We keep getting asked by schools and coding clubs for a desktop humanoid that dances, and I'd like one in next year's catalogue. It's to be a 16-servo robot that walks, kicks, stands on one foot while it dances to its own music, and gets up by itself whether it falls on its front or its back. Its eyes should light up. The hands needn't grip, but a class should be able to tape a 50 g prop to one. Reckon on 1,000 a year. It has to stand in a cupboard with 420 mm between shelves and weigh under 2 kg, and one charge should last a lesson, so an hour.

Children will handle it. They'll pick it up by the head, so allow 50 N there, and they'll hold a limb while it's moving, so nothing may stay bent when a servo stalls. No edges that cut. A teacher should be able to swap any servo with ordinary hand tools.

It has to work with what we already ship. The charger gives 12.6 V at 1 A through a 5.5 x 2.1 mm plug. The gamepad comes with a USB-A receiver whose body is 15 mm wide, 7 mm thick and sticks out 7 mm beyond its plug; it stays plugged in, and it mustn't get knocked off in a fall. We want to sell at about €700, so parts and assembly should come to roughly €350. I expect the servos to eat most of that, so go easy on tooling. How it's made and who makes it is up to you.

## Design

**One foot sets the weight**

The hardest steady load is standing on one foot. With the hips 64 mm apart, the robot's weight acts 32 mm from the standing hip's roll axis. At the brief's 2 kg that is 2 x 9.81 x 0.032 = 0.63 N m.

Sixteen servos take most of the money, so I use one affordable type throughout: a bus servo of 57 g with 1.67 N m at stall. It has no lasting rating, so I count on a third of stall, 0.56 N m. That allows 0.56 / (9.81 x 0.032) = 1.78 kg, and I aim for 1.7 kg, which needs 0.53 N m. A stronger servo would permit 2 kg, but I would pay for it sixteen times. Servos (912 g) and battery (150 g) leave about 640 g for the rest.

The hips can't come much closer. At 64 mm, 5 mm remains between the screw heads of the two hip yokes, and 8 mm between the feet.

**Five servos a leg, three an arm**

Each leg gets hip roll, hip pitch, knee, ankle pitch and ankle roll. Each arm gets shoulder pitch, shoulder roll and elbow. The alternative is a yaw axis in each hip, paid for with the elbows. It would make turning easy, but a servo on end adds about 50 mm of height, and the robot needs its elbows to push itself up. So it turns by shuffling its feet.

Upright, the hip roll axis is 14.5 + 44.5 + 58.5 + 59.2 + 44.5 = 221 mm above the floor. The crown is 143 mm higher, which makes 364 mm.

**Brackets without press tools**

Moulded brackets would need a tool for nearly every shape. I fold them from 5052-H32 aluminium instead, laser-cut and bent, in fourteen shapes. Steel 1 mm thick would weigh nearly twice as much as aluminium of 1.5 mm. Frame and joint brackets are 1.5 mm, but the yokes of hip and ankle 2 mm; covers, thighs and hands are 1 mm. Inside bend radii equal the thickness. All are tumbled and powder-coated, for the sake of fingers.

Fourteen joints are forks, 51.5 mm inside, that grip a horn at each end of the servo. The idler horn turns freely, so the driven cheek takes the whole torque. At stall each of its four screws, on a 14 mm circle, carries 1.67 / (4 x 0.007) = 60 N. The cheek is weakest at its bend, 14.9 x 1.5 mm, and sees 1,670 / (1.5 x 14.9² / 6) = 30 MPa against a yield of 193. The web twists more readily, so the forks of shoulder, elbow and knee have a 4.5 mm lip along each side of it. I estimate 1.2 degrees of twist at stall, still to be tested. The yokes of hip and ankle have no lips, and in 1.5 mm sheet their 22.5 mm wide arms would see up to 3 x 1,670 / (22.5 x 1.5²) = 99 MPa in shear, close to the 111 at which they yield. That is at 11.1 V; a full pack gives 12.6 V, and so 1.9 N m and 113 MPa. The yokes are therefore 2 mm thick, which brings 3 x 1,900 / (22.5 x 2²) = 63 MPa for some 22 g more.

**Hips, knees and limbs**

At hip and ankle, one cross-shaped yoke carries the roll and the pitch axis, 44.5 mm apart: two ears up, two down. Two forks back to back would do the same with twice the pieces and a set of rivets.

Shin and upper arm need a fork at one end and a saddle round a servo at the other, with both pairs of cheeks on the same two sides. One blank can't fold the same edge both ways, so these are two pieces, riveted web to web and coated together.

The thigh holds two servo cases. In line, their far ends alone would put the shafts 60 mm apart, and a straight joint like the elbow stops at 115 degrees. Getting up from the back takes about 130 at the knee. I therefore set the knee servo at a slant in a 1 mm channel. The shafts are 59.2 mm apart and the knee folds 145 degrees.

The foot is 115 x 78 mm and alike fore and aft, so one piece serves both sides. It reaches 28 mm inboard of the ankle, which is 4 mm from the robot's midline, so a small lean brings the weight over it. At that edge the ankle holds 1.72 x 9.81 x 0.028 = 0.47 N m. Rubber pads of 1 mm grip the table. Above them six holes lighten the foot by 4.7 g, since the 2 mm ankle yoke adds 5.4 g to what hangs on a knee without a brake. If the ankle stalls on a full pack with the foot on its inner edge, that edge takes 1.9 / 0.028 = 68 N, and the sheet beside the inner holes sees 68 x 14.5 / (30 x 1.5² / 6) = 88 MPa of 193.

**Arms and plain hands**

The arm weighs about 0.14 kg beyond the shoulder roll axis, centred some 45 mm out. With the prop 138 mm out, it needs 0.06 + 0.07 = 0.13 N m. The hands are folded sheet without a motor, and left and right share one flat pattern, bent opposite ways.

The shoulder pitch servo sits inside the trunk wall, so the arm hangs on its driven horn alone. That horn is aluminium with tapped M2 holes.

**A trunk built round its servos**

Front and rear plates clamp the hip servos between them. Side walls carry the shoulder servos, and a deck closes the top. Clinch nuts give the sheet lasting M2 threads.

The 76 x 42 x 19 mm battery could stand between the hip servos, where there is 44 mm, but higher up the shoulder servos leave only 22 mm, and 16 between their bosses. So it is strapped to the front plate under the chest cover, between rubber buffers. The controller stands behind the rear plate. Charging socket, start button and power switch come through the back cover's top. The gamepad's receiver goes in through a side window and ends 1.5 mm inside the cover's side.

**A head that lets the radio out**

Sheet metal would screen the antenna, so the head is plastic: ABS helmet, smoked PC visor, ABS neck. These are the only three moulds. The helmet fills from below with antenna, visor and eye board, and the neck closes it.

A 50 N lift puts 25 N on each of the two screws into the helmet. Further down, the deck bends between its two tabs, 44 mm apart. With 28.5 mm of width left beside the lead hole, that is (50 x 44 / 4) / (28.5 x 1.5² / 6) = 51 MPa.

**Power and leads**

A 12.6 V charger means three lithium cells, 11.1 V. A 2 Ah pack holds 22 Wh, enough for an hour if the mean draw stays near 19 W.

A servo draws 2 A at stall and about 0.67 A at 0.56 N m, so all sixteen draw 10.7 A, behind a 15 A fuse. The small bus plugs bear 2 A. Three servos on a chain would use all of that, so I chain them in twos (1.3 A) from eight sockets. Leads have slack for each joint's whole range. Rubber lines the holes where they pass the trunk's plates, and ties hold them at the rear plate, upper arm and hip.

**Building and mending it**

Servos are addressed and centred first. The trunk is built on the rear plate, and the front plate comes on with its battery. Head and deck follow, then controller and covers. Legs are built from the foot up and hung on the hips; the arms come last. Rivets join only brackets, never a servo. The longest repair is a shoulder pitch servo: arm, covers, controller, deck and front plate come off.

**Check against the brief**

- Sixteen servos: met.
- Height under 420 mm: met, 364.
- Mass under 2 kg: met by the parts' sum, 1.72.
- One hour: to be tested; 22 Wh at 19 W gives 1.2 h.
- Standing on one foot: to be tested. With a straight leg and an upright trunk, it takes 1.72 x 9.81 x 0.032 = 0.54 of an assumed 0.56 N m. Kicks need the trunk leaned over the hip, and are to be tested.
- Walking and getting up: to be tested. I estimate 0.75 N m at the left shoulder for three seconds (1.0 on a floor that grips the coat) and 0.85 at the knees for one, above the lasting figure but under stall.
- 50 g prop: met at the arm, 0.13 N m, but not in the dance. On one foot, the dance's poses lift the upper arm on the raised side outward by up to 40 degrees. A prop in that hand lies 173 mm from the standing hip, which then needs 0.54 + 0.05 x 9.81 x 0.173 = 0.62 N m, over the lasting figure. The dance must lean the trunk until the weight lies 5 mm nearer that hip, for 0.62 - 1.77 x 9.81 x 0.005 = 0.53 N m. How far hip and ankle must roll for that, with the weight still well inside the sole, has to be worked out and tried with a prop; the model's dance doesn't have this lean. Into the last knee lift, that arm comes down from 150 degrees as the foot rises, and the prop passes 250 mm out: 0.66 N m. The arm must come down first.
- Lit eyes: met, with two blue lamps. Music: the loudspeaker is in, but the tune isn't in the model yet and must be written.
- Stall without lasting bend: to be tested. On a full pack the cheeks see only 34 MPa, and the yokes' webs 63 of 111. The forks' webs come close to yield: where a jig hole leaves 24.6 mm of web and lips, they see 3 x 1,900 / (24.6 x 1.5²) = 103 of 111 MPa. At the cheek's bend 14.9 mm is left, which as a long strip would see 170 MPa; the short bend has to be worked out, and the forks thickened if it yields.
- 50 N on the head: met on paper in the deck, 51 of 193 MPa; the plastic head needs a 50 N pull test.
- Edges: to be tested by hand on coated pieces.
- Servo swap with hand tools: met with screwdrivers and a 1.3 mm hex key, though a new servo also needs its address and zero set.
- Charger: met; the 5.5 x 2.1 mm socket bears 2.5 A, and three full cells make 12.6 V.
- Receiver: met for fit (window 18 x 9 mm) and falls (1.5 mm inside the cover). It sits behind a window in a metal cover, so its radio range is to be tested.
- Cost: not costed; it must be quoted for 1,000 a year against €350 before release. One servo type, folded sheet, shared shapes and only three moulds serve it.

I accept having no yaw. Without brakes the robot sags when switched off, and the slide switch is its only emergency stop. Both stay open: the buyer must say if that switch will do, and a knee that pinches needs a guard. The servos have no end stops, so the controller limits travel and avoids poses where limbs meet. A stalled knee still presses a finger 30 mm from its axis with 1.9 / 0.03 = 63 N. So the controller must also read each servo's angle and let the servo go limp once it lags. The model doesn't have this yet; how much lag getting up needs, and how hard a limp knee still closes under the robot's weight, are to be tested. The arm hangs on one horn, whose shaft a stalled shoulder roll bends with 1.9 N m; if tests leave play, it needs an outer bearing.

I hold back the robot's release until tests show that a stalled servo lets go in time, and until the dance carries the prop within the lasting figure.

design.py (build123d, millimetres) builds the pieces and their assembly, and ends with product, the parts list, where each made piece names the folder of its shop programs. Its other words: bodies: what moves as one, the first standing still; joins: how the copies of a body hold; joints: a tree, each at 0 in the pose drawn; flexible: thin and springy; cables: drawn only; order: each copy with the way it comes from, and how far; show: about six seconds of the product at work; set: formed after fitting; yearly: how many are made in a year; spec: the ratings, loads, sizes and flows of such a product; drives: what moves each axis; tools: tool points with their payload; balances: it walks, flies, swims or balances. Part 1 of 3:

FILE: design.py
"""Desktop dancing humanoid: sixteen bus servos joined by folded aluminium brackets."""
import functools
import itertools
import math
from collections import defaultdict

from build123d import *


# ---------------------------------------------------------------- sizes
ALLOY = "aluminium 5052-H32"
SHEET = 1.5  # brackets and frame; every inside bend radius equals the thickness
YOKE_SHEET = 2.0  # cross yokes, whose arms have no lips against twist
SKIN = 1.0  # covers, thigh brackets and hands
BEND = 2 * SHEET  # outside radius of a bracket's bend
RELIEF = 1.2  # slit where a flange ends inside the blank
CASE_GAP = 0.3  # between a servo's broad face and the channel that lies over it
SEAT_PLAY = 0.3  # on each side of a servo's case in its bracket; the coat leaves 0.24 for the scatter of the bends, and the screws draw the cheeks in
HORN_PLAY = 0.2  # on each side of a pair of horns in its fork; the coat leaves 0.14. The horns' chamfers lead the fork on, and the screws draw its cheeks in
TAB_PLAY, COVER_PLAY = 0.35, 0.25  # on each side of the frame, under the deck's tabs and the covers' sides; the coats leave 0.11 and 0.13
HORN_ROOM = 21.5  # diameter that is kept free round a turning horn
M2, M2_CLEAR, M2_SUNK, M3, M3_CLEAR, PILOT = 2.0, 2.4, 4.5, 3.0, 3.2, 1.6
CHEEK_SCREW_HOLE = 2.3  # 2.2 when coated, so that its screws centre and clock a cheek
NUT_HOLE, NUT_SHANK, NUT_RING, NUT_D, NUT_HIGH = 4.2, 0.9, (4.45, 0.4), 6.3, 1.5  # self-clinching nut M2
RIVET_HOLE, RIVET_SUNK, RIVET_PROUD, RIVET_TAIL = 2.1, 3.6, 0.2, (3.2, 0.9)  # countersunk rivet of 2, as set

# LX-824HV bus servo: shaft on z, driven horn up, the case's far end toward +x
SERVO_NEAR, SERVO_FAR, SERVO_WIDE, SERVO_FACE = 10, 30, 20.1, 20
SERVO_SEAMS = (7, -8.7)  # gear cap and bottom cover
CASE_WELLS, WELL_R, WELL_DEEP = [(x, y) for x in (SERVO_FAR - 2.5, 2.5 - SERVO_NEAR) for y in (-7.6, 7.6)], 2, 2.5  # the case's own screws, sunk in its corners
HORN_FACE, HORN_D, HORN_THICK, HORN_PCD = 25.55, 20, 4, 14
HORN_RECESS, IDLER_RECESS, HORN_RECESS_D, HORN_CHAMFER = 1.0, 2.6, 7.4, 0.6
IDLER_SEAT = HORN_FACE - IDLER_RECESS + 0.1  # the idler's screw bears on the boss and leaves the horn free; its head lies below the horn's face
SPLINE_D, BOSS_D, IDLER_BOSS_D = 5.9, 13, 8
MOUNT = 20  # from the shaft to the middle of the case's own hole circle
NEAR_HOLE, FAR_HOLE, CORNER_HOLE = MOUNT - HORN_PCD / 2, MOUNT + HORN_PCD / 2, 7.5
CASE_SCREWS = [(MOUNT, HORN_PCD / 2), (MOUNT, -HORN_PCD / 2), (FAR_HOLE, 0)]
WALL_SCREWS = [(NEAR_HOLE, CORNER_HOLE), (NEAR_HOLE, -CORNER_HOLE), (FAR_HOLE, 0)]
SOCKET_X, SOCKET_Z = 4.5, -11.5
PIN_PITCH, SOCKET_HIGH, SOCKET_DEEP, SOCKET_WALL, PLUG_PROUD = 2.0, 4.8, 4.5, 0.6, 2.4  # JST PH
UPRIGHT_SOCKET = 6  # height of a top-entry PH socket
PLUG_GRIP = 0.04  # by which a plug is wider than its socket
WIRE, THIN_WIRE, THICK_WIRE, COAX = 1.5, 1.0, 2.3, 1.13  # servo bus (24 AWG), eyes and speaker, battery (18 AWG), antenna

# forks, saddles and yokes
CHEEK = 22.5  # width of every round-ended cheek
CHEEK_HOLE = 8
FORK_REACH = 23  # from the joint's axis to the outside of the web
SADDLE_REACH = 35.5
SADDLE_END = 10.5  # the saddle's cheeks stop clear of the horn
LIP = 5.2  # height of the lips at the foot's window
WEB_LIP, LIP_GAP, LIP_RELIEF = 4.5, 0.5, 0.8  # height of a web's lips, the gap between their ends and the cheeks, and the slit that parts their bends
JIG_HOLE, JIG_HOLE_AT = 2, 14  # two pins through both webs line up fork and saddle for riveting
YOKE_HOLE, YOKE_FILLET = 14, 7
TIE_HOLE, TIE_PITCH, TIE_AT = 4, 8, 15

# skeleton; the torso's origin lies midway between the hip roll axes
HIP_X = 32
YOKE = 2 * FORK_REACH - SHEET  # from roll axis to pitch axis
LIMB = FORK_REACH + SADDLE_REACH  # shin and upper arm
KNEE_ALONG, KNEE_BACK, KNEE_TILT = 55, 22, 70  # the knee servo, seen from the hip servo
THIGH = math.hypot(KNEE_ALONG, KNEE_BACK)
THIGH_LEAN = math.degrees(math.atan2(KNEE_BACK, KNEE_ALONG))
THIGH_FRONT = (15, 53)  # where the bracket's front begins and ends
HALF_WIDTH, DECK_Z, SHOULDER_Z = 52.5, 91, 73
SHOULDER_SERVO_X = HALF_WIDTH - SHEET - SERVO_FACE
SHOULDER_X = SHOULDER_SERVO_X + HORN_FACE + FORK_REACH

# hand, in the elbow servo's frame
HAND_TOP, HAND_KNUCKLE = 22.5, 88
HAND_CHEEK = 16  # how far the rear side reaches up the case
FINGER, FINGER_BEND, FINGERTIP, FINGERTIP_BEND, FINGER_WIDE = 24, 36, 8.5, 42, 40
SLOT_WIDE, SLOT_PITCH, SLOT_FROM, SLOT_TO = 5.5, 10, 7, 4.5
THUMB_AT, THUMB_R, THUMB_ANGLE, THUMB_ROOT = (82, -6.5), 5.3, 38, 77
HAND_FLANGE = [(HAND_TOP, -10), (38, -10), (49, 5), (63, 5)]
HAND_WINDOW = [(55, -10), (68, -10), (76, 0), (68, 10), (55, 10)]
WRIST_HOLE_AT, KNUCKLE_HOLE_AT, KNUCKLE_HOLE_PITCH, HAND_HOLE, SPARE_HOLE = 39, 83.5, 9, 3.5, 1.8

# foot, with +x outboard of the ankle
SOLE, SOLE_INSET, SOLE_FROM = 1.0, 1, 25
ANKLE_Z = SOLE + SHEET + 12
FOOT_IN, FOOT_OUT, FOOT_LONG = -28, 50, 115
TOE_X, FOOT_IN_END, FOOT_OUT_END = (-7, 30), 43, 49
RIM_LOW, RIM_HIGH, RIM_STEP, RIM_RAMP = 5.5, 8, 14, 12
FOOT_TAB_X, FOOT_TAB_TOP, FOOT_SCREWS = 6, 3.5, [(FAR_HOLE, 0), (MOUNT, -HORN_PCD / 2)]
WINDOW_X, FOOT_SLIT = (-16.5, 36.5), 1.5
FOOT_HOLES = [(18, 40, 20), (-13.5, 35, 14), (37, 34, 12)]  # x, y and diameter; they lighten toe and heel, and the pads close them below

# torso
PLATE_Y = SERVO_FACE + SHEET
FRAME_TOP = DECK_Z - SHEET
PELVIS = [(18.5, -7), (20.5, 3), (23, 9), (28.5, 14), (28.5, 21.5), (35.5, 21.5), (35.5, 14), (40.5, 9), (43, 9)]
PELVIS_HOLE = (10, -1)
PLATE_EDGE, PLATE_WAIST = HALF_WIDTH - SKIN - COVER_PLAY - BEND, 29
PLATE_FLANGE_Z, PLATE_FLANGE_Y = (40, FRAME_TOP), 34.5
WALL_BOTTOM, WALL_FLANGE_X = 35, 39  # flanges
FRAME_SCREW_X, FRAME_SCREW_Z = 44, (44, 76)
DECK_SCREW = (45, 12)
DECK_TAB, DECK_TAB_SCREW, DECK_TAB_Z = 19, (14, 83), 79.5
TAB_Y = PLATE_Y + TAB_PLAY + SHEET  # outside of the deck's tabs
TONGUE, TONGUE_Z, HEAD_LEAD_Z, PLATE_NOTCH = 10.5, 67.5, 77, 8.5  # the rear tab carries the grommet of the head's leads down into a notch of the rear plate
COVER_SCREW_Y, COVER_SCREW_Z = 29.5, (46, 84)
COVER_Y, COVER_GAP = 46, 0.3
CHEST_CREASE, CHEST_FACET = 40, 40
CHEST_Z = (16.5, 31, 36)  # lower edge at the middle, the crease and the side
COLLAR, COLLAR_Z = 23.5, 84
PULSE, PULSE_Z, PULSE_WIDE = [(-30.5, 0), (-5.5, 0), (-2.5, 10.5), (3.5, -11.5), (6.5, 0), (30.5, 0)], 64.5, 1.3
BACK_CREASE, BACK_FACET = 44.5, 45
BACK_Z = (28, 28, 34)
LEAD_WINDOW, LEAD_WINDOW_Z = (39, 11), 28.5
TRIM_WALL, TRIM_LIP = 0.7, 1.5  # grommet strip in the two long openings
TIE_PLACE, TIE_SLOT, TIE_WIDE, TIE_THICK, TIE_HEAD = (44, 29), (3.5, 2), 2.5, 1, (4.7, 5, 3.6)  # holds each arm's lead to the rear plate
TIE_SPAN = 2 * PIN_PITCH + WIRE
BATTERY, BATTERY_Z, PAD = (76, 42, 19), 56, 1.0
BATTERY_WAY, BATTERY_WAY_AT, BATTERY_LEAD_X = (18, 8), (10, 26.5), 13.5  # faces the rear plate's window, so that the pack's plug is pushed straight through
STRAP, STRAP_THICK, STRAP_SLOT, STRAP_LAP = 16, 1.0, 2.4, 15  # its ends lap over the pack's front and this far down both sides, 70 in all
BUFFER, BUFFER_Z = (11.5, 23, 10), 61  # between each end of the pack and the front plate's flange, clear of screws and nuts
SPEAKER_Z, SPEAKER_HOLE, SPEAKER_PITCH = 7, 2.5, 4.4

# catalogue parts
SPEAKER_D = 28  # outside diameter
SPEAKER_H = 5  # depth over all
SPEAKER_RIM = 2  # width of the gasket on the rim
SPEAKER_RIM_H = 0.6  # gasket thickness
SPEAKER_TRAY = 2.6  # basket depth, rim to floor
SPEAKER_FLOOR = 22  # diameter of the basket's floor
SPEAKER_CUP = 13.5  # magnet cup diameter
SPEAKER_VENT = 2.2  # vents in the floor
DC_SOCKET_PIN = 2.0  # centre pin
DC_SOCKET_MOUTH = 6.4  # opening for the plug
DC_SOCKET_WIDE = 9  # body width
DC_SOCKET_HIGH = 11  # height of the front block
DC_SOCKET_BLOCK = 3.5  # length of the front block
DC_SOCKET_LEN = 14.5  # body length
DC_SOCKET_FRONT = 13.7  # from the origin to the front face
DC_SOCKET_AXIS = 6.5  # the plug's axis above the board
DC_SOCKET_DEEP = 9.5  # depth that the plug enters
DC_SOCKET_SLEEVE = 6  # from the origin forward to the sleeve's terminal
DC_SOCKET_SIDE = [4.7, 3]  # the switch's terminal: sideways, forward
DC_SOCKET_TAB = [2.4, 0.4, 3.5]  # terminals: width, thickness, length below the board
HEXAGON_STANDOFF_MALE_M = 3  # both threads, major diameter
HEXAGON_STANDOFF_MALE_PITCH = 0.5  # thread pitch
HEXAGON_STANDOFF_MALE_L = 6  # length of the hexagon, the height that it gives
HEXAGON_STANDOFF_MALE_STUD = 6  # stud length
HEXAGON_STANDOFF_MALE_AF = 5.5  # width across flats
HEXAGON_STANDOFF_MALE_DEPTH = 4.5  # female thread depth
RUBBER_GROMMET_HOLE = 12  # hole in the panel
RUBBER_GROMMET_BORE = 8  # bore, for the cable
RUBBER_GROMMET_OD = 16  # flange diameter
RUBBER_GROMMET_F = 2  # flange thickness, each side
SLIDE_SWITCH_L = 8.6  # body length along the travel
SLIDE_SWITCH_W = 4.4  # body width
SLIDE_SWITCH_H = 4.5  # body height, along the lever
SLIDE_SWITCH_TURN = 90  # 0: lever up from the board, 90: lever level with the board
SLIDE_SWITCH_MID = 2.2  # height of the body's middle above the board
SLIDE_SWITCH_LEVER = 4  # how far the lever stands out
SLIDE_SWITCH_LEVER_X = 2  # lever size along the travel
SLIDE_SWITCH_LEVER_Y = 1.5  # lever size across
SLIDE_SWITCH_TRAVEL = 2  # travel from one position to the next
SLIDE_SWITCH_WAYS = 2  # positions
SLIDE_SWITCH_PINS = [[-2, 0], [0, 0], [2, 0]]  # pins' places on the board, x and y
SLIDE_SWITCH_PEGS = [-4.1, 4.1]  # x of the frame's solder legs, if it has them
SLIDE_SWITCH_PIN = 0.6  # pin width

# controller, in its own frame: x runs to the robot's right, y up
BOARD, BOARD_Z, STANDOFF = (92, 54, 1.6), 62.5, HEXAGON_STANDOFF_MALE_L
BOARD_HOLES = [(-16, 13), (16, 13), (-35, -9), (35, -9)]
BOARD_NOTCH = (8, 4.5)  # in the top edge, for the head's leads
JACK_X, BUTTON_X, SWITCH_X = 31.5, 21.5, -26
BUTTON_D, BUTTON_AXIS, BUTTON_LONG = 3.5, 4, 8.35
JACK_AT, BUTTON_AT, SWITCH_AT = (JACK_X, BOARD[1] / 2 + 1 - DC_SOCKET_FRONT), (BUTTON_X, BOARD[1] / 2 - 3), (SWITCH_X, (BOARD[1] - SLIDE_SWITCH_H) / 2)
SWITCH_CAP, SWITCH_CAP_LIFT = (4, 3, 4.5), 0.7
BUS_X = {"trunk": 13.2, "thigh": 22.2, "ankle": 31.2, "arm": 40.2}
SOCKET_MOUTH = 6.25  # from a right-angle PH socket's pins to its mouth
EYES_AT, SPEAKER_SOCKET_AT = (-13.5, 23.4), (42, -2)
POWER_AT, POWER_BODY, POWER_PITCH, POWER_DEEP, POWER_PLUG_PROUD = (0, -10.75), (11.9, 5.2, 13.25), 3.5, 6, 6  # MR30
POWER_EARS = (6.5, -10)  # its two solder legs
MODULE, MODULE_Y, MODULE_PORT, PORT_D, PORT_HIGH = (18, 19.2, 0.8), 11.1, (6, 7.15), 2, 1.25  # ESP32-S3-WROOM-1U and its U.FL port
USB_AT, USB_WINDOW = (-20.5, 0.4), (13, 9)
# The gamepad's receiver goes in from the left and ends inside the cover's side, where no fall reaches it
RECEIVER_AT, RECEIVER_AXIS, RECEIVER_BODY = (-41, 7), 3.9, (15, 7, 7)  # the mouth of its socket, and the height of this above the board
SIDE_WINDOW, SIDE_WINDOW_NOTCH = (18, 9, 3), 5  # high, wide, corner; through each flange of the rear plate and each side of the cover, and on into the facet, for a fingernail
USB_A_PLUG, USB_A_MOUTH, USB_A_TONGUE, USB_A_DEEP = (12, 4.5, 12), (12.5, 5.12), (11.1, 1.84), 9  # USB 2.0 series A
USB_A_SHELL, USB_A_PINS, USB_A_LEGS = (13.1, 5.72, 14), 13, (6.57, 10.3)  # Molex 67643; pins and legs from its mouth
VENT, VENT_PITCH, VENT_Z = (18, 2.5), 6, 46

# head, in the torso's frame; the skull's plan is given at the chin
WALL, PLAY, INSIDE_ROUND = 1.6, 0.2, 0.8
FACE_Y, CHEEK_Y, SIDE_Y, NAPE_Y = -29.5, -16.5, 16, 25
FACE_X, CHEEK_X, HEAD_X, NAPE_CORNER = 7, 19.2, 20.2, (6, 5)
CHIN_Z, BROW_Z, TEMPLE_Z, CROWN_Z, OCCIPUT_Z = 97.5, 135.8, 137.3, 142.7, 136
BROW_Y, CROWN_Y, CROWN_X = -27, (11, 18), 7.5
FACE_LEAN, SIDE_LEAN = 1, 1.2  # degrees by which the walls lean in toward the crown
JOWL = ((8, CHIN_Z), (22, 111))  # the lower rim rises to the nape
JOWL_STEP, JOWL_STEP_DEEP = [(-8.5, CHIN_Z - 1), (-4, 105, 2), (11, 106, 3), (SIDE_Y - 1, 103), (JOWL[0][0], CHIN_Z - 1)], 0.5  # the side steps in below the ear
MASK_FRONT, MASK_SIDE, MASK_ROUND = 1.3, 0.6, 1  # how far brow, cheeks and jaw stand proud of the skull; radius on their creases
MASK_TOP, MASK_CORNER_Z, FOREHEAD_ROUND = 137.3, 133.5, 4.5
MASK_EDGE = [(-11, CHIN_Z), (-11, 109), (-6, 120), (-12.5, 130), (-15, 134), (-25, MASK_TOP + 1)]  # the step down to the skull's side
JAW_PAD, JAW_PAD_HIGH = [(12, 109.7, 4.5), (16, CHIN_Z)], 0.5
VISOR_Z, VISOR_TOP, NOSE_Z, NOSE_X, WINDOW_Y = 110.3, 128.3, 122.5, (9.3, 13), -15.3
RECESS_POINT, RECESS_DEEP, RECESS_BEVEL = (-10, 120), 1.7, 1  # the window runs on round each corner as a sunk triangle, level with the visor's end
JAW_Z, VISOR_END, VISOR_CREST, VISOR_LEDGE = 94.3, -15.1, 131.8, (5.5, 1.2)  # the visor stands on the head's floor by a ledge
VISOR_TAPER = 0.8  # both rims close in toward the front by 3 degrees, on which the mould's halves shut
CHEEK_RIB, CHEEK_RIB_END = 1.2, -7.5  # a broad rib behind each end of the visor is the floor of that triangle, and shows again under the chin
EAR_D, EAR_THICK, EAR_AT, EAR_GROOVE, EAR_SLANT = 16.5, 2, (5, 121), (1.6, 0.6), 10
EYE_X, EYE_Z, LAMP_D, LAMP_HIGH, LAMP_PINS = 7, 118, 5, 8.6, 2.54
EYE_BOARD, EYE_BOARD_CORNER, EYE_BOARD_Y, EYE_BOARD_Z, EYE_POSTS = (23, 24, 1.0), 7, -14, 116.5, (-9, 9)  # its posts lie behind the nose and the jaw
BOSS, HELMET_BOSS = 4, (13.3, 0, 129)  # where the two short bosses under the roof end
WELL_D, WELL_BORE, WELL_SOCKET = 6.6, 4.2, 1.2  # the neck's long wells reach up and sit over them
NECK_X, NECK_Y, NECK_WALL = 9.5, (-20, 6), 2
NECK_SCREW_PITCH, NECK_HOLE, NECK_HOLE_Y = (7, 14), 8, sum(NECK_Y) / 2
HEAD_PILOT_DEEP, EYE_PILOT = 7.2, 1.7
ANTENNA, ANTENNA_Z = (6.4, 15.4, 0.2), 123  # inside the helmet's nape, 25 above the nearest sheet metal
DRAFT = 1

# Joint angles in the stance as drawn, left and right; 0 is upright with hanging arms. Forward, outward and bending count positive.
POSE = {"shoulder pitch": (41.5, -6), "shoulder roll": (33, 33), "elbow": (54, 41),
        "hip roll": (3, -2), "hip pitch": (55.5, 44.5), "knee": (56.5, 117), "ankle pitch": (7, 2), "ankle roll": (4, 1)}
# A servo turns 240 degrees and has no stops. Each range ends a few degrees before the joint's brackets meet each other, the trunk or a lead; the shoulder pitch has the servo's whole travel
LIMITS = {"shoulder pitch": (-120, 120), "shoulder roll": (-15, 195), "elbow": (-115, 115),
          "hip roll": (-42, 104), "hip pitch": (-130, 85), "knee": (-68, 145), "ankle pitch": (-105, 105), "ankle roll": (-60, 23)}
STALL, STEADY, SPEED = 1.67, 0.56, 300  # N m; N m, taken as a third of stall, since the servo has no lasting rating; degrees a second, unloaded
VOLTS, STALL_AMPS = 11.1, 2

BOTTOM = (Align.CENTER, Align.CENTER, Align.MIN)
TOP = (Align.CENTER, Align.CENTER, Align.MAX)
ON_EDGE = (Align.CENTER, Align.MIN)


# ---------------------------------------------------------------- sheet metal features
def fold(face, at, heading, width, angle, thick=SHEET):
    """Adds a bend at the edge of a flat whose underside is the plane face, and gives the plane of the flange beyond it (y runs away from the bend)."""
    edge = face.location * Pos(*at) * Rot(0, 0, heading - 90)
    pivot = Pos(0, 0, 2 * thick if angle > 0 else -thick)
    with BuildSketch(Plane(edge * Pos(0, 0, thick / 2) * Rot(90, 0, 0))) as section:
        Rectangle(width, thick)
    line = Plane(edge * pivot)
    revolve(section.sketch, Axis(line.origin, line.x_dir * math.copysign(1, angle)), abs(angle))
    return Plane(edge * pivot * Rot(angle, 0, 0) * pivot.inverse())


def outline(points, radius=0, mode=Mode.ADD):
    """A polygon in the open sketch; a third number is that corner's own radius."""
    if sum(a[0] * b[1] - a[1] * b[0] for a, b in zip(points, [*points[1:], points[0]])) < 0:
        points = points[::-1]
    with BuildSketch(mode=Mode.PRIVATE) as shape:
        Polygon(*[p[:2] for p in points], align=None)
        for p in points:
            if r := (p[2] if len(p) > 2 else radius):
                fillet(shape.vertices().sort_by_distance((*p[:2], 0))[0], r)
    add(shape.sketch, mode=mode)


def both_sides(half):
    """A whole outline from its half at +x."""
    return [*half, *[(-p[0], *p[1:]) for p in reversed(half) if p[0]]]


def holes(d, points):
    with Locations(*points):
        Circle(d / 2, mode=Mode.SUBTRACT)


def horn_circle(x=0, y=0):
    return [(x + HORN_PCD / 2 * c, y + HORN_PCD / 2 * s) for c, s in ((1, 0), (0, 1), (-1, 0), (0, -1))]


def cheek(face, end, centre, ties=(), thick=SHEET):
    """A round-ended flange with the hole pattern of a horn."""
    with BuildSketch(face) as shape:
        Rectangle(CHEEK, end, align=ON_EDGE)
        with Locations((0, end)):
            Circle(CHEEK / 2)
        holes(CHEEK_HOLE, [(0, centre)])
        holes(CHEEK_SCREW_HOLE, horn_circle(0, centre))
        if ties:
            holes(TIE_HOLE, ties)
    extrude(shape.sketch, thick)


def flange(face, points, radius=0, nuts=(), clear=(), thick=SHEET):
    with BuildSketch(face) as shape:
        outline(points, radius)
        for d, spots in ((NUT_HOLE, nuts), (M2_CLEAR, clear)):
            if spots:
                holes(d, spots)
    extrude(shape.sketch, thick)


def tab(width, length, radius):
    return both_sides([(width / 2, 0, 0), (width / 2, length, radius)])


def lipped_channel(web, seat, hole, end, centre):
    """A fork or saddle: a web with a horn's circle of holes, two cheeks that stand seat from its middle, and a low lip along each side that all but meets them."""
    half, flat, lip = seat - SHEET, CHEEK / 2 - BEND, 2 * (seat - LIP_GAP)
    root = flat - LIP_RELIEF
    with BuildSketch(web) as shape:
        Rectangle(2 * half, 2 * flat)
        for x, y in itertools.product((1, -1), repeat=2):
            with BuildLine():
                SagittaArc((x * half, y * root), (x * half, y * flat), x * y * LIP_RELIEF / 3)
                Line((x * half, y * root), (x * half, y * flat))
            make_face(mode=Mode.SUBTRACT)
        holes(CHEEK_HOLE, [(0, 0)])
        holes(hole, WEB_HOLES)
        holes(JIG_HOLE, both_sides([(JIG_HOLE_AT, 0)]))
    extrude(shape.sketch, SHEET)
    for side in (1, -1):
        flange(fold(web, (0, side * flat), 90 * side, lip, 90), tab(lip, WEB_LIP - BEND, 0.4))
        cheek(fold(web, (side * half, 0), 90 - 90 * side, 2 * root, 90), end, centre)


# ---------------------------------------------------------------- limb brackets
FORK_WEB, SADDLE_WEB = (Plane((reach, 0, 0), (0, 0, 1), (-1, 0, 0)) for reach in (FORK_REACH, SADDLE_REACH))
WEB_HOLES = [tuple(at.position)[:2] for at in PolarLocations(HORN_PCD / 2, 4, 45)]
CASE_SEAT, HORN_SEAT = SERVO_FACE + SEAT_PLAY, HORN_FACE + HORN_PLAY
YOKE_WEB = Plane.XY.offset(-YOKE_SHEET / 2)
CHANNEL_FACE = Plane((0, SERVO_WIDE / 2 + CASE_GAP + SKIN, 0), (1, 0, 0), (0, -1, 0))  # front of a thigh bracket, back of a hand


def fork(hole):
    """The joint's axis is z; the web lies toward +x."""
    lipped_channel(FORK_WEB, HORN_SEAT, hole, FORK_REACH - BEND, FORK_REACH - BEND)


def make_shoulder_fork():
    """Its web is screwed to the horn of a shoulder pitch servo."""
    with BuildPart() as bracket:
        fork(M2_CLEAR)
    return bracket.part


def make_horn_fork():
    """Elbows and knees; four sunk rivets hold its web to a saddle's, and the pair is coated as one."""
    with BuildPart() as bracket:
        fork(RIVET_HOLE)
        with Locations(*[FORK_WEB.location * Pos(x, y, SHEET) for x, y in WEB_HOLES]):
            CounterSinkHole(RIVET_HOLE / 2, RIVET_SUNK / 2, SHEET, 90)
    return bracket.part


def make_servo_saddle():
    """Upper arms and shins, in the frame of the servo that it holds."""
    with BuildPart() as saddle:
        lipped_channel(SADDLE_WEB, CASE_SEAT, RIVET_HOLE, SADDLE_REACH - BEND - SADDLE_END - CHEEK / 2, SADDLE_REACH - BEND - MOUNT)
    return saddle.part


def make_cross_yoke():
    """Hips and ankles: one fork up, with its axis along y, and one down, with its axis along x."""
    web, half, reach = YOKE_WEB, HORN_SEAT - YOKE_SHEET, (YOKE - 3 * YOKE_SHEET) / 2
    with BuildPart() as yoke:
        with BuildSketch(web) as cross:
            Rectangle(2 * half, CHEEK)
            Rectangle(CHEEK, 2 * half)
            fillet(cross.vertices().sort_by_distance((0, 0, 0))[:4], YOKE_FILLET)
            holes(YOKE_HOLE, [(0, 0)])
        extrude(amount=YOKE_SHEET)
        for at, heading, angle in (((0, half), 90, 90), ((0, -half), -90, 90), ((half, 0), 0, -90), ((-half, 0), 180, -90)):
            cheek(fold(web, at, heading, CHEEK, angle, YOKE_SHEET), reach, reach, [(x, reach - TIE_AT) for x in (-TIE_PITCH / 2, TIE_PITCH / 2)], YOKE_SHEET)
    return yoke.part


KNEE_SERVO = Pos(KNEE_ALONG, -KNEE_BACK) * Rot(0, 0, 180 - KNEE_TILT)  # in the hip servo's frame, whose +y is the thigh's front


def on_knee_servo(x, y):
    return tuple((KNEE_SERVO * Pos(x, y)).position)[:2]


def make_thigh_bracket():
    """A channel that lies on the hip servo's front and holds the knee servo at a slant."""
    start, end = THIGH_FRONT
    side_y, middle, half = SERVO_WIDE / 2, (start + end) / 2, CASE_SEAT - SKIN
    front, root = CHANNEL_FACE, side_y + CASE_GAP - SKIN
    edge = [(start, root, 0), (start, -side_y - 1, 2.5), (SERVO_FAR, -side_y - 1, 2.5), (*on_knee_servo(MOUNT - 5, side_y + 1), 2.5), (*on_knee_servo(MOUNT - 5, -side_y - 1), 2.5), (end, root - 2, 2), (end, root, 0)]
    screws = [*CASE_SCREWS, *[on_knee_servo(*p) for p in CASE_SCREWS]]
    with BuildPart() as bracket:
        with BuildSketch(front):
            with Locations((middle, 0)):
                Rectangle(end - start, 2 * half)
        extrude(amount=SKIN)
        for side in (1, -1):
            flat = lambda points: [(side * (p[0] - middle), root - p[1], *p[2:]) for p in points]
            flange(fold(front, (middle, side * half), 90 * side, end - start, 90, SKIN), flat(edge), clear=flat(screws), thick=SKIN)
    return bracket.part


def make_left_hand():
    """In the elbow servo's frame; its back lies over the case's +y face. One screw holds its front side, and three its rear."""
    back, half, root = CHANNEL_FACE, CASE_SEAT - SKIN, SERVO_WIDE / 2 + CASE_GAP - SKIN
    (thumb_x, thumb_y), turn, middle = THUMB_AT, math.radians(THUMB_ANGLE), (HAND_TOP + THUMB_ROOT) / 2
    rim = lambda along, across: (thumb_x + along * math.sin(turn) + across * math.cos(turn), thumb_y - along * math.cos(turn) + across * math.sin(turn))
    edge = [(HAND_TOP, root, 0), *[(*p, 2) for p in HAND_FLANGE], (*rim(THUMB_R, -THUMB_R), THUMB_R - 0.1), (*rim(THUMB_R, THUMB_R), THUMB_R - 0.1), (THUMB_ROOT, root - 2, 1), (THUMB_ROOT, root, 0)]
    rear_edge = [(HAND_CHEEK, root, 1), (HAND_CHEEK, HAND_FLANGE[0][1], 2), *edge[2:]]
    bars = [(SLOT_WIDE / 2, SLOT_PITCH - SLOT_WIDE / 2), (SLOT_PITCH + SLOT_WIDE / 2, FINGER_WIDE / 2)]
    bars += [(-b, -a) for a, b in bars]
    with BuildPart() as hand:
        with BuildSketch(back):
            outline([(x, y) for y, x in both_sides([(half, HAND_TOP), (half, THUMB_ROOT + RELIEF), (FINGER_WIDE / 2, THUMB_ROOT + RELIEF + 2), (FINGER_WIDE / 2, HAND_KNUCKLE)])])
            outline(HAND_WINDOW, 1, Mode.SUBTRACT)
            holes(HAND_HOLE, [(WRIST_HOLE_AT, 0), *[(KNUCKLE_HOLE_AT, k * KNUCKLE_HOLE_PITCH) for k in (-1, 0, 1)]])
        extrude(amount=SKIN)
        for side in (1, -1):
            flat = lambda points: [(side * (p[0] - middle), root - p[1], *p[2:]) for p in points]
            with BuildSketch(fold(back, (middle, side * half), 90 * side, THUMB_ROOT - HAND_TOP, 90, SKIN)):
                outline(flat(edge if side > 0 else rear_edge))
                holes(M2_CLEAR, flat([(FAR_HOLE, 0)] if side > 0 else CASE_SCREWS))
                holes(SPARE_HOLE, flat([(FAR_HOLE, CORNER_HOLE), (FAR_HOLE, -CORNER_HOLE)]))
            extrude(amount=SKIN)
        fingers = fold(back, (HAND_KNUCKLE, 0), 0, FINGER_WIDE, FINGER_BEND, SKIN)
        with BuildSketch(fingers):
            Rectangle(FINGER_WIDE, FINGER, align=ON_EDGE)
            with Locations(*[(k * SLOT_PITCH, SLOT_FROM) for k in (-1, 0, 1)]):
                RectangleRounded(SLOT_WIDE, FINGER, 1, align=ON_EDGE, mode=Mode.SUBTRACT)
        extrude(amount=SKIN)
        for a, b in bars:
            tips = fold(fingers, ((a + b) / 2, FINGER), 90, b - a, FINGERTIP_BEND, SKIN)
        with BuildSketch(tips.shift_origin(tips.from_local_coords((-(a + b) / 2, 0)))):
            outline(tab(FINGER_WIDE, FINGERTIP, 2))
            with Locations(*[(k * SLOT_PITCH, 0) for k in (-1, 0, 1)]):
                RectangleRounded(SLOT_WIDE, 2 * SLOT_TO, 1, mode=Mode.SUBTRACT)
        extrude(amount=SKIN)
    return hand.part


def make_right_hand():
    with BuildPart() as hand:
        add(make_left_hand())
        mirror(about=Plane.XY, mode=Mode.REPLACE)
    return hand.part


FOOT_WINDOW_Y = CASE_SEAT + BEND


def foot_outline(inner, outer):
    half = [(inner, FOOT_IN_END, 0), (TOE_X[0], FOOT_LONG / 2, 3), (TOE_X[1], FOOT_LONG / 2, 3), (outer, FOOT_OUT_END, 0)]
    return [*half, *[(x, -y, r) for x, y, r in reversed(half)]]


def make_foot():
    """Alike fore and aft, so that one piece serves both sides. The ankle roll axis runs along y above the origin."""
    plate, half = Plane.XY, FOOT_WINDOW_Y - RELIEF
    inner, outer = FOOT_IN + BEND, FOOT_OUT - BEND
    axis_up = ANKLE_Z - SOLE - BEND  # from the root of a tab to the axis
    tab_x = (FOOT_TAB_X, SERVO_FAR)
    with BuildPart() as foot:
        with BuildSketch(plate):
            outline(foot_outline(inner, outer))
            with Locations((sum(WINDOW_X) / 2, 0)):
                Rectangle(WINDOW_X[1] - WINDOW_X[0], 2 * FOOT_WINDOW_Y, mode=Mode.SUBTRACT)
                with GridLocations(0, FOOT_WINDOW_Y + half, 1, 2):  # the slits beside the lips run on past their bends
                    SlotOverall(WINDOW_X[1] - WINDOW_X[0] + 2 * FOOT_SLIT, RELIEF, mode=Mode.SUBTRACT)
            for x, y, d in FOOT_HOLES:
                holes(d, [(x, y), (x, -y)])
        extrude(amount=SHEET)
        for x, heading, end in ((inner, 180, FOOT_IN_END), (outer, 0, FOOT_OUT_END)):
            low, high = RIM_LOW - BEND, RIM_HIGH - BEND
            flange(fold(plate, (x, 0), heading, 2 * end, 90), both_sides([(end, 0, 0), (end, low - 0.5, 1), (end - RIM_RAMP, high, 2), (RIM_STEP + 2, high, 1), (RIM_STEP, low, 1)]))
        for x, heading in zip(WINDOW_X, (0, 180)):  # lips that stiffen the window
            flange(fold(plate, (x, 0), heading, 2 * half, 90), tab(2 * half, LIP - BEND, 1))
        middle = sum(tab_x) / 2
        edge = [(tab_x[0], 0, 0), (tab_x[0], axis_up + FOOT_TAB_TOP, 0), (tab_x[1], axis_up + FOOT_TAB_TOP, 2), (tab_x[1], 0, 0)]
        for side in (1, -1):
            flat = lambda points: [(side * (middle - p[0]), *p[1:]) for p in points]
            with BuildSketch(fold(plate, (middle, side * FOOT_WINDOW_Y), -90 * side, tab_x[1] - tab_x[0], 90)):
                outline(flat(edge))
                holes(HORN_ROOM, flat([(0, axis_up)]))
                holes(M2_CLEAR, flat([(x, axis_up + y) for x, y in FOOT_SCREWS]))
            extrude(amount=SHEET)
    return foot.part


def make_sole_pad():
    """One under the toe and, turned over, one under the heel."""
    with BuildPart() as pad:
        with BuildSketch():
            toe = [(x, y, 3) for x, y, _ in foot_outline(FOOT_IN + SOLE_INSET, FOOT_OUT - SOLE_INSET) if y > 0]
            outline([(toe[0][0], SOLE_FROM, 3), *toe, (toe[-1][0], SOLE_FROM, 3)])
        extrude(amount=SOLE)
    return pad.part


# ---------------------------------------------------------------- torso, built in the torso's frame
PLATE_FACE, WALL_FACE, DECK_FACE = Plane.XZ.offset(SERVO_FACE), Plane((HALF_WIDTH, 0, 0), (0, -1, 0), (-1, 0, 0)), Plane.XY.offset(FRAME_TOP)
HIP_SCREWS = [(side * HIP_X + y, x) for side in (1, -1) for x, y in CASE_SCREWS]
FRAME_SCREWS = [(side * FRAME_SCREW_X, z) for side in (1, -1) for z in FRAME_SCREW_Z]
BOARD_FACE_Y = PLATE_Y + STANDOFF + BOARD[2]
RECEIVER_Y, RECEIVER_Z = BOARD_FACE_Y + RECEIVER_AXIS, BOARD_Z + RECEIVER_AT[1]
STRAP_Z = [BATTERY_Z + side * (BATTERY[1] + STRAP_THICK) / 2 for side in (1, -1)]


@functools.cache
def side_windows():
    """The window in each side of the back, drawn at the front. The gamepad's receiver goes in by the left one."""
    high, wide, corner = SIDE_WINDOW
    bend = Location((HALF_WIDTH, -COVER_Y + (HALF_WIDTH - BACK_CREASE) * math.tan(math.radians(BACK_FACET))), BACK_FACET)
    notch_end = [tuple((bend * Pos(-SIDE_WINDOW_NOTCH, across)).position)[:2] for across in (BEND, -BEND)]
    with BuildPart(mode=Mode.PRIVATE) as windows:
        with BuildSketch(Plane.XY.offset(RECEIVER_Z)):
            outline([(HALF_WIDTH + BEND, wide / 2 - RECEIVER_Y), (PLATE_EDGE, wide / 2 - RECEIVER_Y), *notch_end, (HALF_WIDTH + BEND, notch_end[1][1])])
            mirror(about=Plane.YZ)
        extrude(amount=high / 2, both=True)
        fillet(windows.edges().filter_by(Axis.X).group_by(Axis.Y)[-1], corner)
    return windows.part


def torso_plate(rear):
    """Front or rear plate, drawn at the front. Its side flanges take a cover's screws."""
    face, (low, high) = PLATE_FACE, PLATE_FLANGE_Z
    with BuildPart() as plate:
        with BuildSketch(face):
            outline(both_sides([*PELVIS, (PLATE_EDGE, PLATE_WAIST), (PLATE_EDGE, FRAME_TOP, 0), (DECK_TAB + 3, FRAME_TOP), (DECK_TAB + 1, DECK_Z - BEND)]), 1)
            holes(M2_CLEAR, [*HIP_SCREWS, *FRAME_SCREWS])
            holes(SPARE_HOLE, [(side * HIP_X + y, x) for side in (1, -1) for x, y in WALL_SCREWS[:2]])
            holes(NUT_HOLE, both_sides([DECK_TAB_SCREW]))
            if rear:
                holes(M3_CLEAR, [(x, BOARD_Z + y) for x, y in BOARD_HOLES])
                with Locations((0, LEAD_WINDOW_Z)):
                    SlotOverall(*LEAD_WINDOW, mode=Mode.SUBTRACT)
                with Locations((0, HEAD_LEAD_Z - PLATE_NOTCH)):
                    RectangleRounded(2 * PLATE_NOTCH, DECK_Z, PLATE_NOTCH - 1, align=ON_EDGE, mode=Mode.SUBTRACT)
                with Locations(*both_sides([TIE_PLACE])):
                    with GridLocations(0, TIE_SPAN + TIE_SLOT[1], 1, 2):
                        RectangleRounded(*TIE_SLOT, 0.4, mode=Mode.SUBTRACT)
                with Locations((0, SPEAKER_Z)):
                    with HexLocations(SPEAKER_PITCH / 2, 5, 4):
                        Circle(SPEAKER_HOLE / 2, mode=Mode.SUBTRACT)
            else:
                holes(M3, both_sides([PELVIS_HOLE]))
                with Locations(*[(0, z) for z in STRAP_Z]):  # for the battery's strap
                    SlotOverall(STRAP + 4, STRAP_SLOT, mode=Mode.SUBTRACT)
                with Locations(BATTERY_WAY_AT):  # for its plug and lead
                    SlotOverall(*BATTERY_WAY, mode=Mode.SUBTRACT)
        extrude(amount=SHEET)
        root = SERVO_FACE + BEND
        for side in (1, -1):
            ear = fold(face, (side * PLATE_EDGE, (low + high) / 2), 90 - 90 * side, high - low, 90)
            flange(ear, tab(high - low, PLATE_FLANGE_Y - root, 2), nuts=[(side * ((low + high) / 2 - z), COVER_SCREW_Y - root) for z in COVER_SCREW_Z])
        if rear:
            add(side_windows(), mode=Mode.SUBTRACT)
    return plate.part


def make_front_plate():
    return torso_plate(rear=False)


def make_rear_plate():
    return torso_plate(rear=True)


def make_side_wall():
    """Carries a shoulder servo; drawn on the left."""
    face, half, top = WALL_FACE, SERVO_FACE - BEND, FRAME_TOP - BEND
    root, high = HALF_WIDTH - BEND, top - RELIEF - 1
    with BuildPart() as wall:
        with BuildSketch(face):
            outline(both_sides([(half, WALL_BOTTOM), (half, top)]))
            holes(HORN_ROOM, [(0, SHOULDER_Z)])
            holes(M2_CLEAR, [(y, SHOULDER_Z - x) for x, y in WALL_SCREWS])
        extrude(amount=SHEET)
        flange(fold(face, (0, top), 90, 2 * half, 90), tab(2 * half, root - WALL_FLANGE_X, 2), nuts=both_sides([(DECK_SCREW[1], root - DECK_SCREW[0])]))
        middle = (WALL_BOTTOM + high) / 2
        for side in (1, -1):
            ear = fold(face, (side * half, middle), 90 - 90 * side, high - WALL_BOTTOM, 90)
            flange(ear, tab(high - WALL_BOTTOM, root - WALL_FLANGE_X, 2), nuts=[(side * (middle - z), root - FRAME_SCREW_X) for z in FRAME_SCREW_Z])
    return wall.part


DECK_SCREWS = [(a * DECK_SCREW[0], b * DECK_SCREW[1]) for a in (1, -1) for b in (1, -1)]
NECK_SCREWS = [(at.position.X, NECK_HOLE_Y + at.position.Y) for at in GridLocations(*NECK_SCREW_PITCH, 2, 2)]


def make_deck():
    face, root, below = DECK_FACE, TAB_Y - BEND, DECK_Z - BEND
    with BuildPart() as deck:
        with BuildSketch(face):
            RectangleRounded(2 * HALF_WIDTH, 2 * PLATE_Y, 0.8)
            with Locations((0, root + 2), (0, -root - 2)):
                Rectangle(2 * (DECK_TAB + RELIEF), 4, mode=Mode.SUBTRACT)
            holes(M2_CLEAR, NECK_SCREWS)
            holes(NECK_HOLE + 1.5, [(0, NECK_HOLE_Y)])  # wider than the neck's, so that the lead meets plastic only
        extrude(amount=SHEET)
        with Locations(*[(x, y, DECK_Z) for x, y in DECK_SCREWS]):
            CounterSinkHole(M2_CLEAR / 2, M2_SUNK / 2, SHEET, 90)
        for side in (1, -1):
            edge = [(DECK_TAB, 0, 0), (DECK_TAB, below - DECK_TAB_Z, 2)]
            tongue = [(TONGUE, below - DECK_TAB_Z, 1), (TONGUE, below - TONGUE_Z, 5)]  # it meets the rear plate first, and guides the deck on
            with BuildSketch(fold(face, (0, side * root), 90 * side, 2 * DECK_TAB, -90)):
                outline(both_sides(edge + tongue if side > 0 else edge))
                holes(M2_CLEAR, both_sides([(DECK_TAB_SCREW[0], below - DECK_TAB_SCREW[1])]))
                if side > 0:
                    holes(RUBBER_GROMMET_HOLE, [(0, below - HEAD_LEAD_Z)])
            extrude(amount=SHEET)
    return deck.part


def setback(angle):
    """From the sharp outer corner of a cover's crease to the start of its bend."""
    return 2 * SKIN * math.tan(math.radians(angle / 2))


COVER_FACE = Plane((0, -COVER_Y, 0), (-1, 0, 0), (0, 1, 0))  # both covers are drawn at the front
COVER_ROOT = DECK_Z - 2 * SKIN  # where the top's bend begins and the sides' bends end
COVER_SIDE_TOP = DECK_Z - SKIN - 0.4
COVER_LID = COVER_Y - 2 * SKIN - PLATE_Y - COVER_GAP  # length of a cover's top flange

def cover_sides(crease, angle, lower):
    """A slanted facet and a side flange at each end of a cover's face. Gives the corner of the top flange that lies over them."""
    depth = (HALF_WIDTH - crease) * math.tan(math.radians(angle))
    facet_long = math.hypot(HALF_WIDTH - crease, depth) - setback(angle) - setback(90 - angle)
    root = COVER_Y - depth - setback(90 - angle)
    for side in (1, -1):
        def about(middle, points):
            """Heights and distances from the bend, as places on a flange whose bend has its middle at that height."""
            return [(side * (middle - z), y) for z, y in points]

        middle = (COVER_ROOT + lower[1]) / 2
        slant = fold(COVER_FACE, (side * (crease - setback(angle)), middle), 90 - 90 * side, COVER_ROOT - lower[1], angle, SKIN)
        flange(slant, about(middle, [(COVER_ROOT, 0), (COVER_SIDE_TOP, 1.5), (COVER_SIDE_TOP, facet_long), (lower[2], facet_long), (lower[1], 0)]), thick=SKIN)
        wing_middle, wing_long = (COVER_SIDE_TOP + lower[2]) / 2, root - PLATE_Y - COVER_GAP
        wing = fold(slant, about(middle, [(wing_middle, facet_long)])[0], 90, COVER_SIDE_TOP - lower[2], 90 - angle, SKIN)
        flange(wing, tab(COVER_SIDE_TOP - lower[2], wing_long, 0.8), clear=about(wing_middle, [(z, root - COVER_SCREW_Y) for z in COVER_SCREW_Z]), thick=SKIN)
    return HALF_WIDTH, depth - 2 * SKIN


def make_chest_cover():
    edge = CHEST_CREASE - setback(CHEST_FACET)
    lid_end = edge - RELIEF
    with BuildPart() as cover:
        with BuildSketch(COVER_FACE):
            outline(both_sides([(0, CHEST_Z[0], 3), (edge, CHEST_Z[1]), (edge, COVER_ROOT), (COLLAR, COVER_ROOT), (0, COLLAR_Z, 3)]))
            for (x0, z0), (x1, z1) in zip(PULSE, PULSE[1:]):  # the heartbeat slot
                with Locations((-(x0 + x1) / 2, PULSE_Z + (z0 + z1) / 2)):
                    SlotCenterToCenter(math.hypot(x1 - x0, z1 - z0), PULSE_WIDE, math.degrees(math.atan2(z1 - z0, x0 - x1)), mode=Mode.SUBTRACT)
        extrude(amount=SKIN)
        corner = cover_sides(CHEST_CREASE, CHEST_FACET, CHEST_Z)
        for side in (1, -1):
            middle = (COLLAR + lid_end) / 2
            lid = fold(COVER_FACE, (side * middle, COVER_ROOT), 90, lid_end - COLLAR, 90, SKIN)
            shape = [(COLLAR, 0, 0), (lid_end, 0, 0), (lid_end, 0.5, 0), (CHEST_CREASE + 3, 0.5, 1), (*corner, 1), (HALF_WIDTH, COVER_LID, 0.8), (COLLAR, COVER_LID, 0.8)]
            flange(lid, [(side * (x - middle), y, r) for x, y, r in shape], thick=SKIN)
    return cover.part


def make_back_cover():
    """Its top shows the charging socket, the start button and the power switch, and each side has a window."""
    edge = BACK_CREASE - setback(BACK_FACET)
    lid_end = edge - RELIEF
    over_board = lambda x, height: (-x, COVER_Y - 2 * SKIN - BOARD_FACE_Y - height)
    with BuildPart() as cover:
        with BuildSketch(COVER_FACE):
            outline(both_sides([(edge, BACK_Z[1]), (edge, COVER_ROOT)]))
            with Locations((-USB_AT[0], BOARD_Z + USB_AT[1])):
                RectangleRounded(*USB_WINDOW, 1.5, mode=Mode.SUBTRACT)
            with Locations((0, VENT_Z)):
                with GridLocations(VENT[0] + VENT_PITCH, VENT_PITCH, 3, 3):
                    SlotOverall(*VENT, mode=Mode.SUBTRACT)
        extrude(amount=SKIN)
        corner = cover_sides(BACK_CREASE, BACK_FACET, BACK_Z)
        with BuildSketch(fold(COVER_FACE, (0, COVER_ROOT), 90, 2 * lid_end, 90, SKIN)):
            outline(both_sides([(lid_end, 0), (lid_end, 0.5), (BACK_CREASE + 2.5, 0.5, 1), (*corner, 1), (HALF_WIDTH, COVER_LID, 0.8), (DECK_TAB + 0.5, COVER_LID, 0.5), (DECK_TAB + 0.5, COVER_LID - TAB_PLAY - SHEET, 0.5)]))
            with Locations(over_board(JACK_X, DC_SOCKET_HIGH / 2)):
                RectangleRounded(DC_SOCKET_WIDE + 1, DC_SOCKET_HIGH + 1, 0.5, mode=Mode.SUBTRACT)
            holes(BUTTON_D + 1, [over_board(BUTTON_X, BUTTON_AXIS)])
            with Locations(over_board(SWITCH_X, SLIDE_SWITCH_MID)):
                RectangleRounded(SWITCH_CAP[0] + SLIDE_SWITCH_TRAVEL + 1, SWITCH_CAP[1] + 1, 0.5, mode=Mode.SUBTRACT)
        extrude(amount=SKIN)
        add(side_windows(), mode=Mode.SUBTRACT)
    return cover.part


# ---------------------------------------------------------------- head, built in the torso's frame
def facet(a, b, c):
    """The plane through three points of the helmet, facing outward."""
    a, b, c = Vector(a), Vector(b), Vector(c)
    normal = (b - a).cross(c - a).normalized()
    return a, normal * math.copysign(1, normal.dot(a - Vector(0, 0, EYE_Z)))


def upright(a, b, lean):
    """A wall that stands on a line of the plan."""
    foot, out = facet((*a, CHIN_Z), (*b, CHIN_Z), (*b, CROWN_Z))
    return foot, out * math.cos(math.radians(lean)) + Vector(0, 0, math.sin(math.radians(lean)))


def moved(facets, out):
    return [(foot + normal * out, normal) for foot, normal in facets]


def gable(a, b, drop=0):
    """The roof between two points (y, z) of its ridge: a level strip in the middle, and a facet that falls to each temple."""
    a, b = (Vector(CROWN_X, y, z - drop) for y, z in (a, b))
    return [facet(a, b, a - Vector(CROWN_X, 0, 0)), facet(a, b, a + Vector(HEAD_X - CROWN_X, 0, TEMPLE_Z - CROWN_Z))]


FRONT_FACETS = [upright((0, FACE_Y), (FACE_X, FACE_Y), FACE_LEAN), upright((FACE_X, FACE_Y), (CHEEK_X, CHEEK_Y), FACE_LEAN)]
SIDE_FACET, NAPE_FACET = upright((CHEEK_X, CHEEK_Y), (HEAD_X, SIDE_Y), SIDE_LEAN), upright((0, NAPE_Y), (1, NAPE_Y), SIDE_LEAN)
FACE_FACETS = [*FRONT_FACETS, SIDE_FACET]
WALL_FACETS = [*FACE_FACETS, upright((HEAD_X, SIDE_Y), (HEAD_X, NAPE_Y), SIDE_LEAN), upright((HEAD_X, NAPE_Y - NAPE_CORNER[1]), (HEAD_X - NAPE_CORNER[0], NAPE_Y), SIDE_LEAN), NAPE_FACET]
RIDGE = [(BROW_Y, BROW_Z), (CROWN_Y[0], CROWN_Z), (CROWN_Y[1], CROWN_Z - 0.5), (NAPE_Y, OCCIPUT_Z)]
MASK_FACETS = [*moved(FRONT_FACETS, MASK_FRONT), *moved([SIDE_FACET], MASK_SIDE)]
MASK_EAVE = facet((CROWN_X, BROW_Y, MASK_TOP), (CROWN_X, FACE_Y, MASK_TOP), (CHEEK_X, CHEEK_Y, MASK_CORNER_Z))
HEAD_BOX = (60, 80, 80)


def cut_block(facets, y_from=FACE_Y - 5, y_to=NAPE_Y + 5):
    """A block between two y, trimmed on both sides by the facets."""
    with BuildPart(mode=Mode.PRIVATE) as block:
        with Locations((0, (y_from + y_to) / 2, EYE_Z)):
            Box(HEAD_BOX[0], y_to - y_from, HEAD_BOX[2])
        for foot, normal in facets:
            for side in (1, -1) if abs(normal.X) > 1e-6 else (1,):
                flip = lambda v: Vector(side * v.X, v.Y, v.Z)
                split(bisect_by=Plane(flip(foot), z_dir=flip(normal)), keep=Keep.BOTTOM)
    return block.part


def creases(block):
    """The edges that stand upright in a block's face."""
    return block.edges().filter_by(lambda edge: abs((edge % 0).Z) > 0.9 and edge.center().Y < WINDOW_Y)


def across(profile):
    """A side view (y, z), drawn right through the head."""
    with BuildPart(mode=Mode.PRIVATE) as slab:
        with BuildSketch(Plane.YZ):
            outline(profile)
        extrude(amount=HEAD_BOX[0] / 2, both=True)
    return slab.part


@functools.cache
def skull(inset):
    """The helmet's outside or, one wall further in, its room. Both are rounded about the same creases, so that the wall is even."""
    depth = WALL + INSIDE_ROUND
    block = cut_block([*moved(WALL_FACETS, -depth), *[f for a, b in zip(RIDGE, RIDGE[1:]) for f in gable(a, b, depth + 0.1)]])
    return Solid(block.offset_3d([], depth - inset))


@functools.cache
def under_rim(up=0):
    """All that lies below the helmet's lower rim, or below a face so much higher."""
    (y0, z0), (y1, z1) = JOWL
    back = up * math.tan(math.atan2(z1 - z0, y1 - y0) / 2)
    reach = HEAD_BOX[1]
    return across([(-reach, z0 + up), (y0 - back, z0 + up), (y1 - back, z1 + up), (reach, z1 + up), (reach, z0 - reach), (-reach, z0 - reach)])


def along_y(x, y, z, way=1):
    return Location(Plane((x, y, z), (1, 0, 0), (0, way, 0)))


def post(at, d, length, draft=0.6 * DRAFT, mode=Mode.ADD):
    """A round boss or cored hole of diameter d at the place at, which widens along that place's z by its draft (or narrows, if this is negative)."""
    with Locations(at):
        return Cone(d / 2, d / 2 + length * math.tan(math.radians(draft)), length, align=BOTTOM, mode=mode)


def pilots(places, deep, d=PILOT):
    """Cored holes for tapping screws."""
    with BuildPart(mode=Mode.PRIVATE) as cores:
        for at in places:
            post(at, d, deep, -0.6 * DRAFT)
    return cores.part


def on_side(y, z, out=0):
    """The plane of the skull's left side at that point, or one so far outside it; x runs to the rear and y up."""
    foot, normal = moved([SIDE_FACET], out)[0]
    return Plane(((foot - Vector(0, y, z)).dot(normal) / normal.X, y, z), Vector(0, 0, 1).cross(normal), normal)


NECK_FLOOR = (CHIN_Z, CHIN_Z + WALL)
HELMET_BOSSES = [Pos(*at) for at in both_sides([HELMET_BOSS])]  # at the end of each, z toward the roof
EYE_PILOTS = [along_y(0, EYE_BOARD_Y, EYE_BOARD_Z + z, -1) for z in EYE_POSTS]
EYE_POST = EYE_BOARD_Y - FACE_Y - 2 * WALL - PLAY
NECK_PILOTS = [Pos(x, y, DECK_Z) for x, y in NECK_SCREWS]


def face_mask():
    """Brow, cheeks and jaw, which stand proud of the skull and overhang the visor."""
    front, lean = FACE_Y - MASK_FRONT, math.tan(math.radians(FACE_LEAN))
    low = MASK_TOP - FOREHEAD_ROUND - 2
    with BuildPart(mode=Mode.PRIVATE) as mask:
        add(cut_block([*MASK_FACETS, MASK_EAVE], y_to=0))
        fillet(creases(mask.part), MASK_ROUND)
        add(across([(front - 2, CHIN_Z - 1), (MASK_EDGE[0][0], CHIN_Z - 1), *MASK_EDGE[1:], (front - 2, MASK_EDGE[-1][1])]), mode=Mode.INTERSECT)
        add(across([(front - 1, CHIN_Z - 1), (0, CHIN_Z - 1), (0, MASK_TOP + 0.5), (front + (MASK_TOP - CHIN_Z) * lean + 0.6, MASK_TOP, FOREHEAD_ROUND), (front - 1, low - 8)]), mode=Mode.INTERSECT)
        with BuildPart():  # a raised pad at each corner of the jaw
            with BuildSketch(Plane.XZ.offset(-CHEEK_Y + 1)):
                outline([*JAW_PAD, (HEAD_X, CHIN_Z), (HEAD_X, JAW_PAD[0][1])])
                mirror(about=Plane.YZ)
            extrude(amount=CHEEK_Y - front)
            add(cut_block([*moved(MASK_FACETS[1:2], JAW_PAD_HIGH), *moved(MASK_FACETS[2:], -JAW_PAD_HIGH)]), mode=Mode.INTERSECT)
    return mask.part


def visor_window():
    """The opening for the visor, under the brow and its nose piece."""
    with BuildPart(mode=Mode.PRIVATE) as window:
        with BuildSketch(Plane.XZ.offset(-WINDOW_Y)):
            outline(both_sides([(HEAD_X + 1, VISOR_Z), (HEAD_X + 1, VISOR_TOP), (NOSE_X[1], VISOR_TOP, 1), (NOSE_X[0], NOSE_Z, 2)]))
        extrude(amount=WINDOW_Y - FACE_Y + 3, taper=-DRAFT)
    return window.part


def cheek_recess():
    """The sunk triangle behind the left end of the window, with a bevel round its point."""
    y, z = RECESS_POINT
    with BuildPart(mode=Mode.PRIVATE) as recess:
        for out, grow in ((-RECESS_DEEP, 0), (MASK_SIDE + 0.1, RECESS_BEVEL)):
            with BuildSketch(on_side(y, z, out)):
                front, less = WINDOW_Y - y - 0.3, 0.1 + (RECESS_BEVEL - grow) / 2
                outline([(front, VISOR_Z - z + less), (grow, 0), (front, VISOR_TOP - z - less)])
        loft()
    return recess.part


def jowl_step():
    with BuildPart(mode=Mode.PRIVATE) as step:
        with BuildSketch(on_side(0, CHIN_Z, -JOWL_STEP_DEEP)):
            outline([(y, z - CHIN_Z, *radius) for y, z, *radius in JOWL_STEP])
        extrude(amount=WALL, taper=-30)
    return step.part


def ear():
    """The round cap on the left side, with a slanted groove."""
    with BuildPart(mode=Mode.PRIVATE) as cap:
        with BuildSketch(on_side(*EAR_AT, -WALL / 2)):
            Circle(EAR_D / 2 + 0.3)
        extrude(amount=EAR_THICK + WALL / 2, taper=6)
        fillet(cap.edges().filter_by(GeomType.CIRCLE).sort_by(Axis.X)[-1], 0.8)
        with BuildSketch(on_side(*EAR_AT, EAR_THICK - EAR_GROOVE[1])):
            Rectangle(2 * EAR_D, EAR_GROOVE[0], EAR_SLANT)
        extrude(amount=EAR_THICK, taper=-6, mode=Mode.SUBTRACT)
    return cap.part


def left_and_right(shape):
    return [shape, shape.mirror(Plane.YZ)]


@functools.cache
def helmet_fittings():
    """The ribs behind the visor."""
    taper = (CROWN_Z - JAW_Z) * math.tan(math.radians(0.6 * DRAFT))
    front = VISOR_END + PLAY / 4
    with BuildPart(mode=Mode.PRIVATE) as fittings:
        add(across([(front + taper, JAW_Z), (CHEEK_RIB_END - 2, JAW_Z), (CHEEK_RIB_END, CHIN_Z - 0.5), (CHEEK_RIB_END + taper, CROWN_Z), (front, CROWN_Z)]))
        add(cut_block(moved([SIDE_FACET], -WALL - CHEEK_RIB)), mode=Mode.SUBTRACT)
        for at in HELMET_BOSSES:
            post(at, BOSS, CROWN_Z - HELMET_BOSS[2])
        add(pilots(HELMET_BOSSES, HEAD_PILOT_DEEP), mode=Mode.SUBTRACT)
        add(skull(WALL - PLAY), mode=Mode.INTERSECT)
    return fittings.part


def make_helmet():
    """One moulding with its ears, open below. The visor goes in from there, and the neck closes it."""
    with BuildPart() as helmet:
        add([skull(0), face_mask(), *left_and_right(ear())])
        add([skull(WALL), under_rim(), visor_window()], mode=Mode.SUBTRACT)
        add(helmet_fittings())
        add([*left_and_right(cheek_recess()), *left_and_right(jowl_step())], mode=Mode.SUBTRACT)
    return helmet.part


VISOR_RIMS = [facet((0, FACE_Y, z + rise), (1, FACE_Y, z + rise), (0, VISOR_END, z)) for z, rise in ((JAW_Z, VISOR_TAPER), (VISOR_CREST, -VISOR_TAPER))]


@functools.cache
def visor_room():
    with BuildPart(mode=Mode.PRIVATE) as room:
        add(cut_block([*moved(FRONT_FACETS, -2 * WALL - PLAY), *VISOR_RIMS], y_to=VISOR_END))
        fillet(room.edges().filter_by(lambda edge: abs((edge % 0).Z) > 0.9 and abs(edge.center().X) < 2 * FACE_X), INSIDE_ROUND)
    return room.part
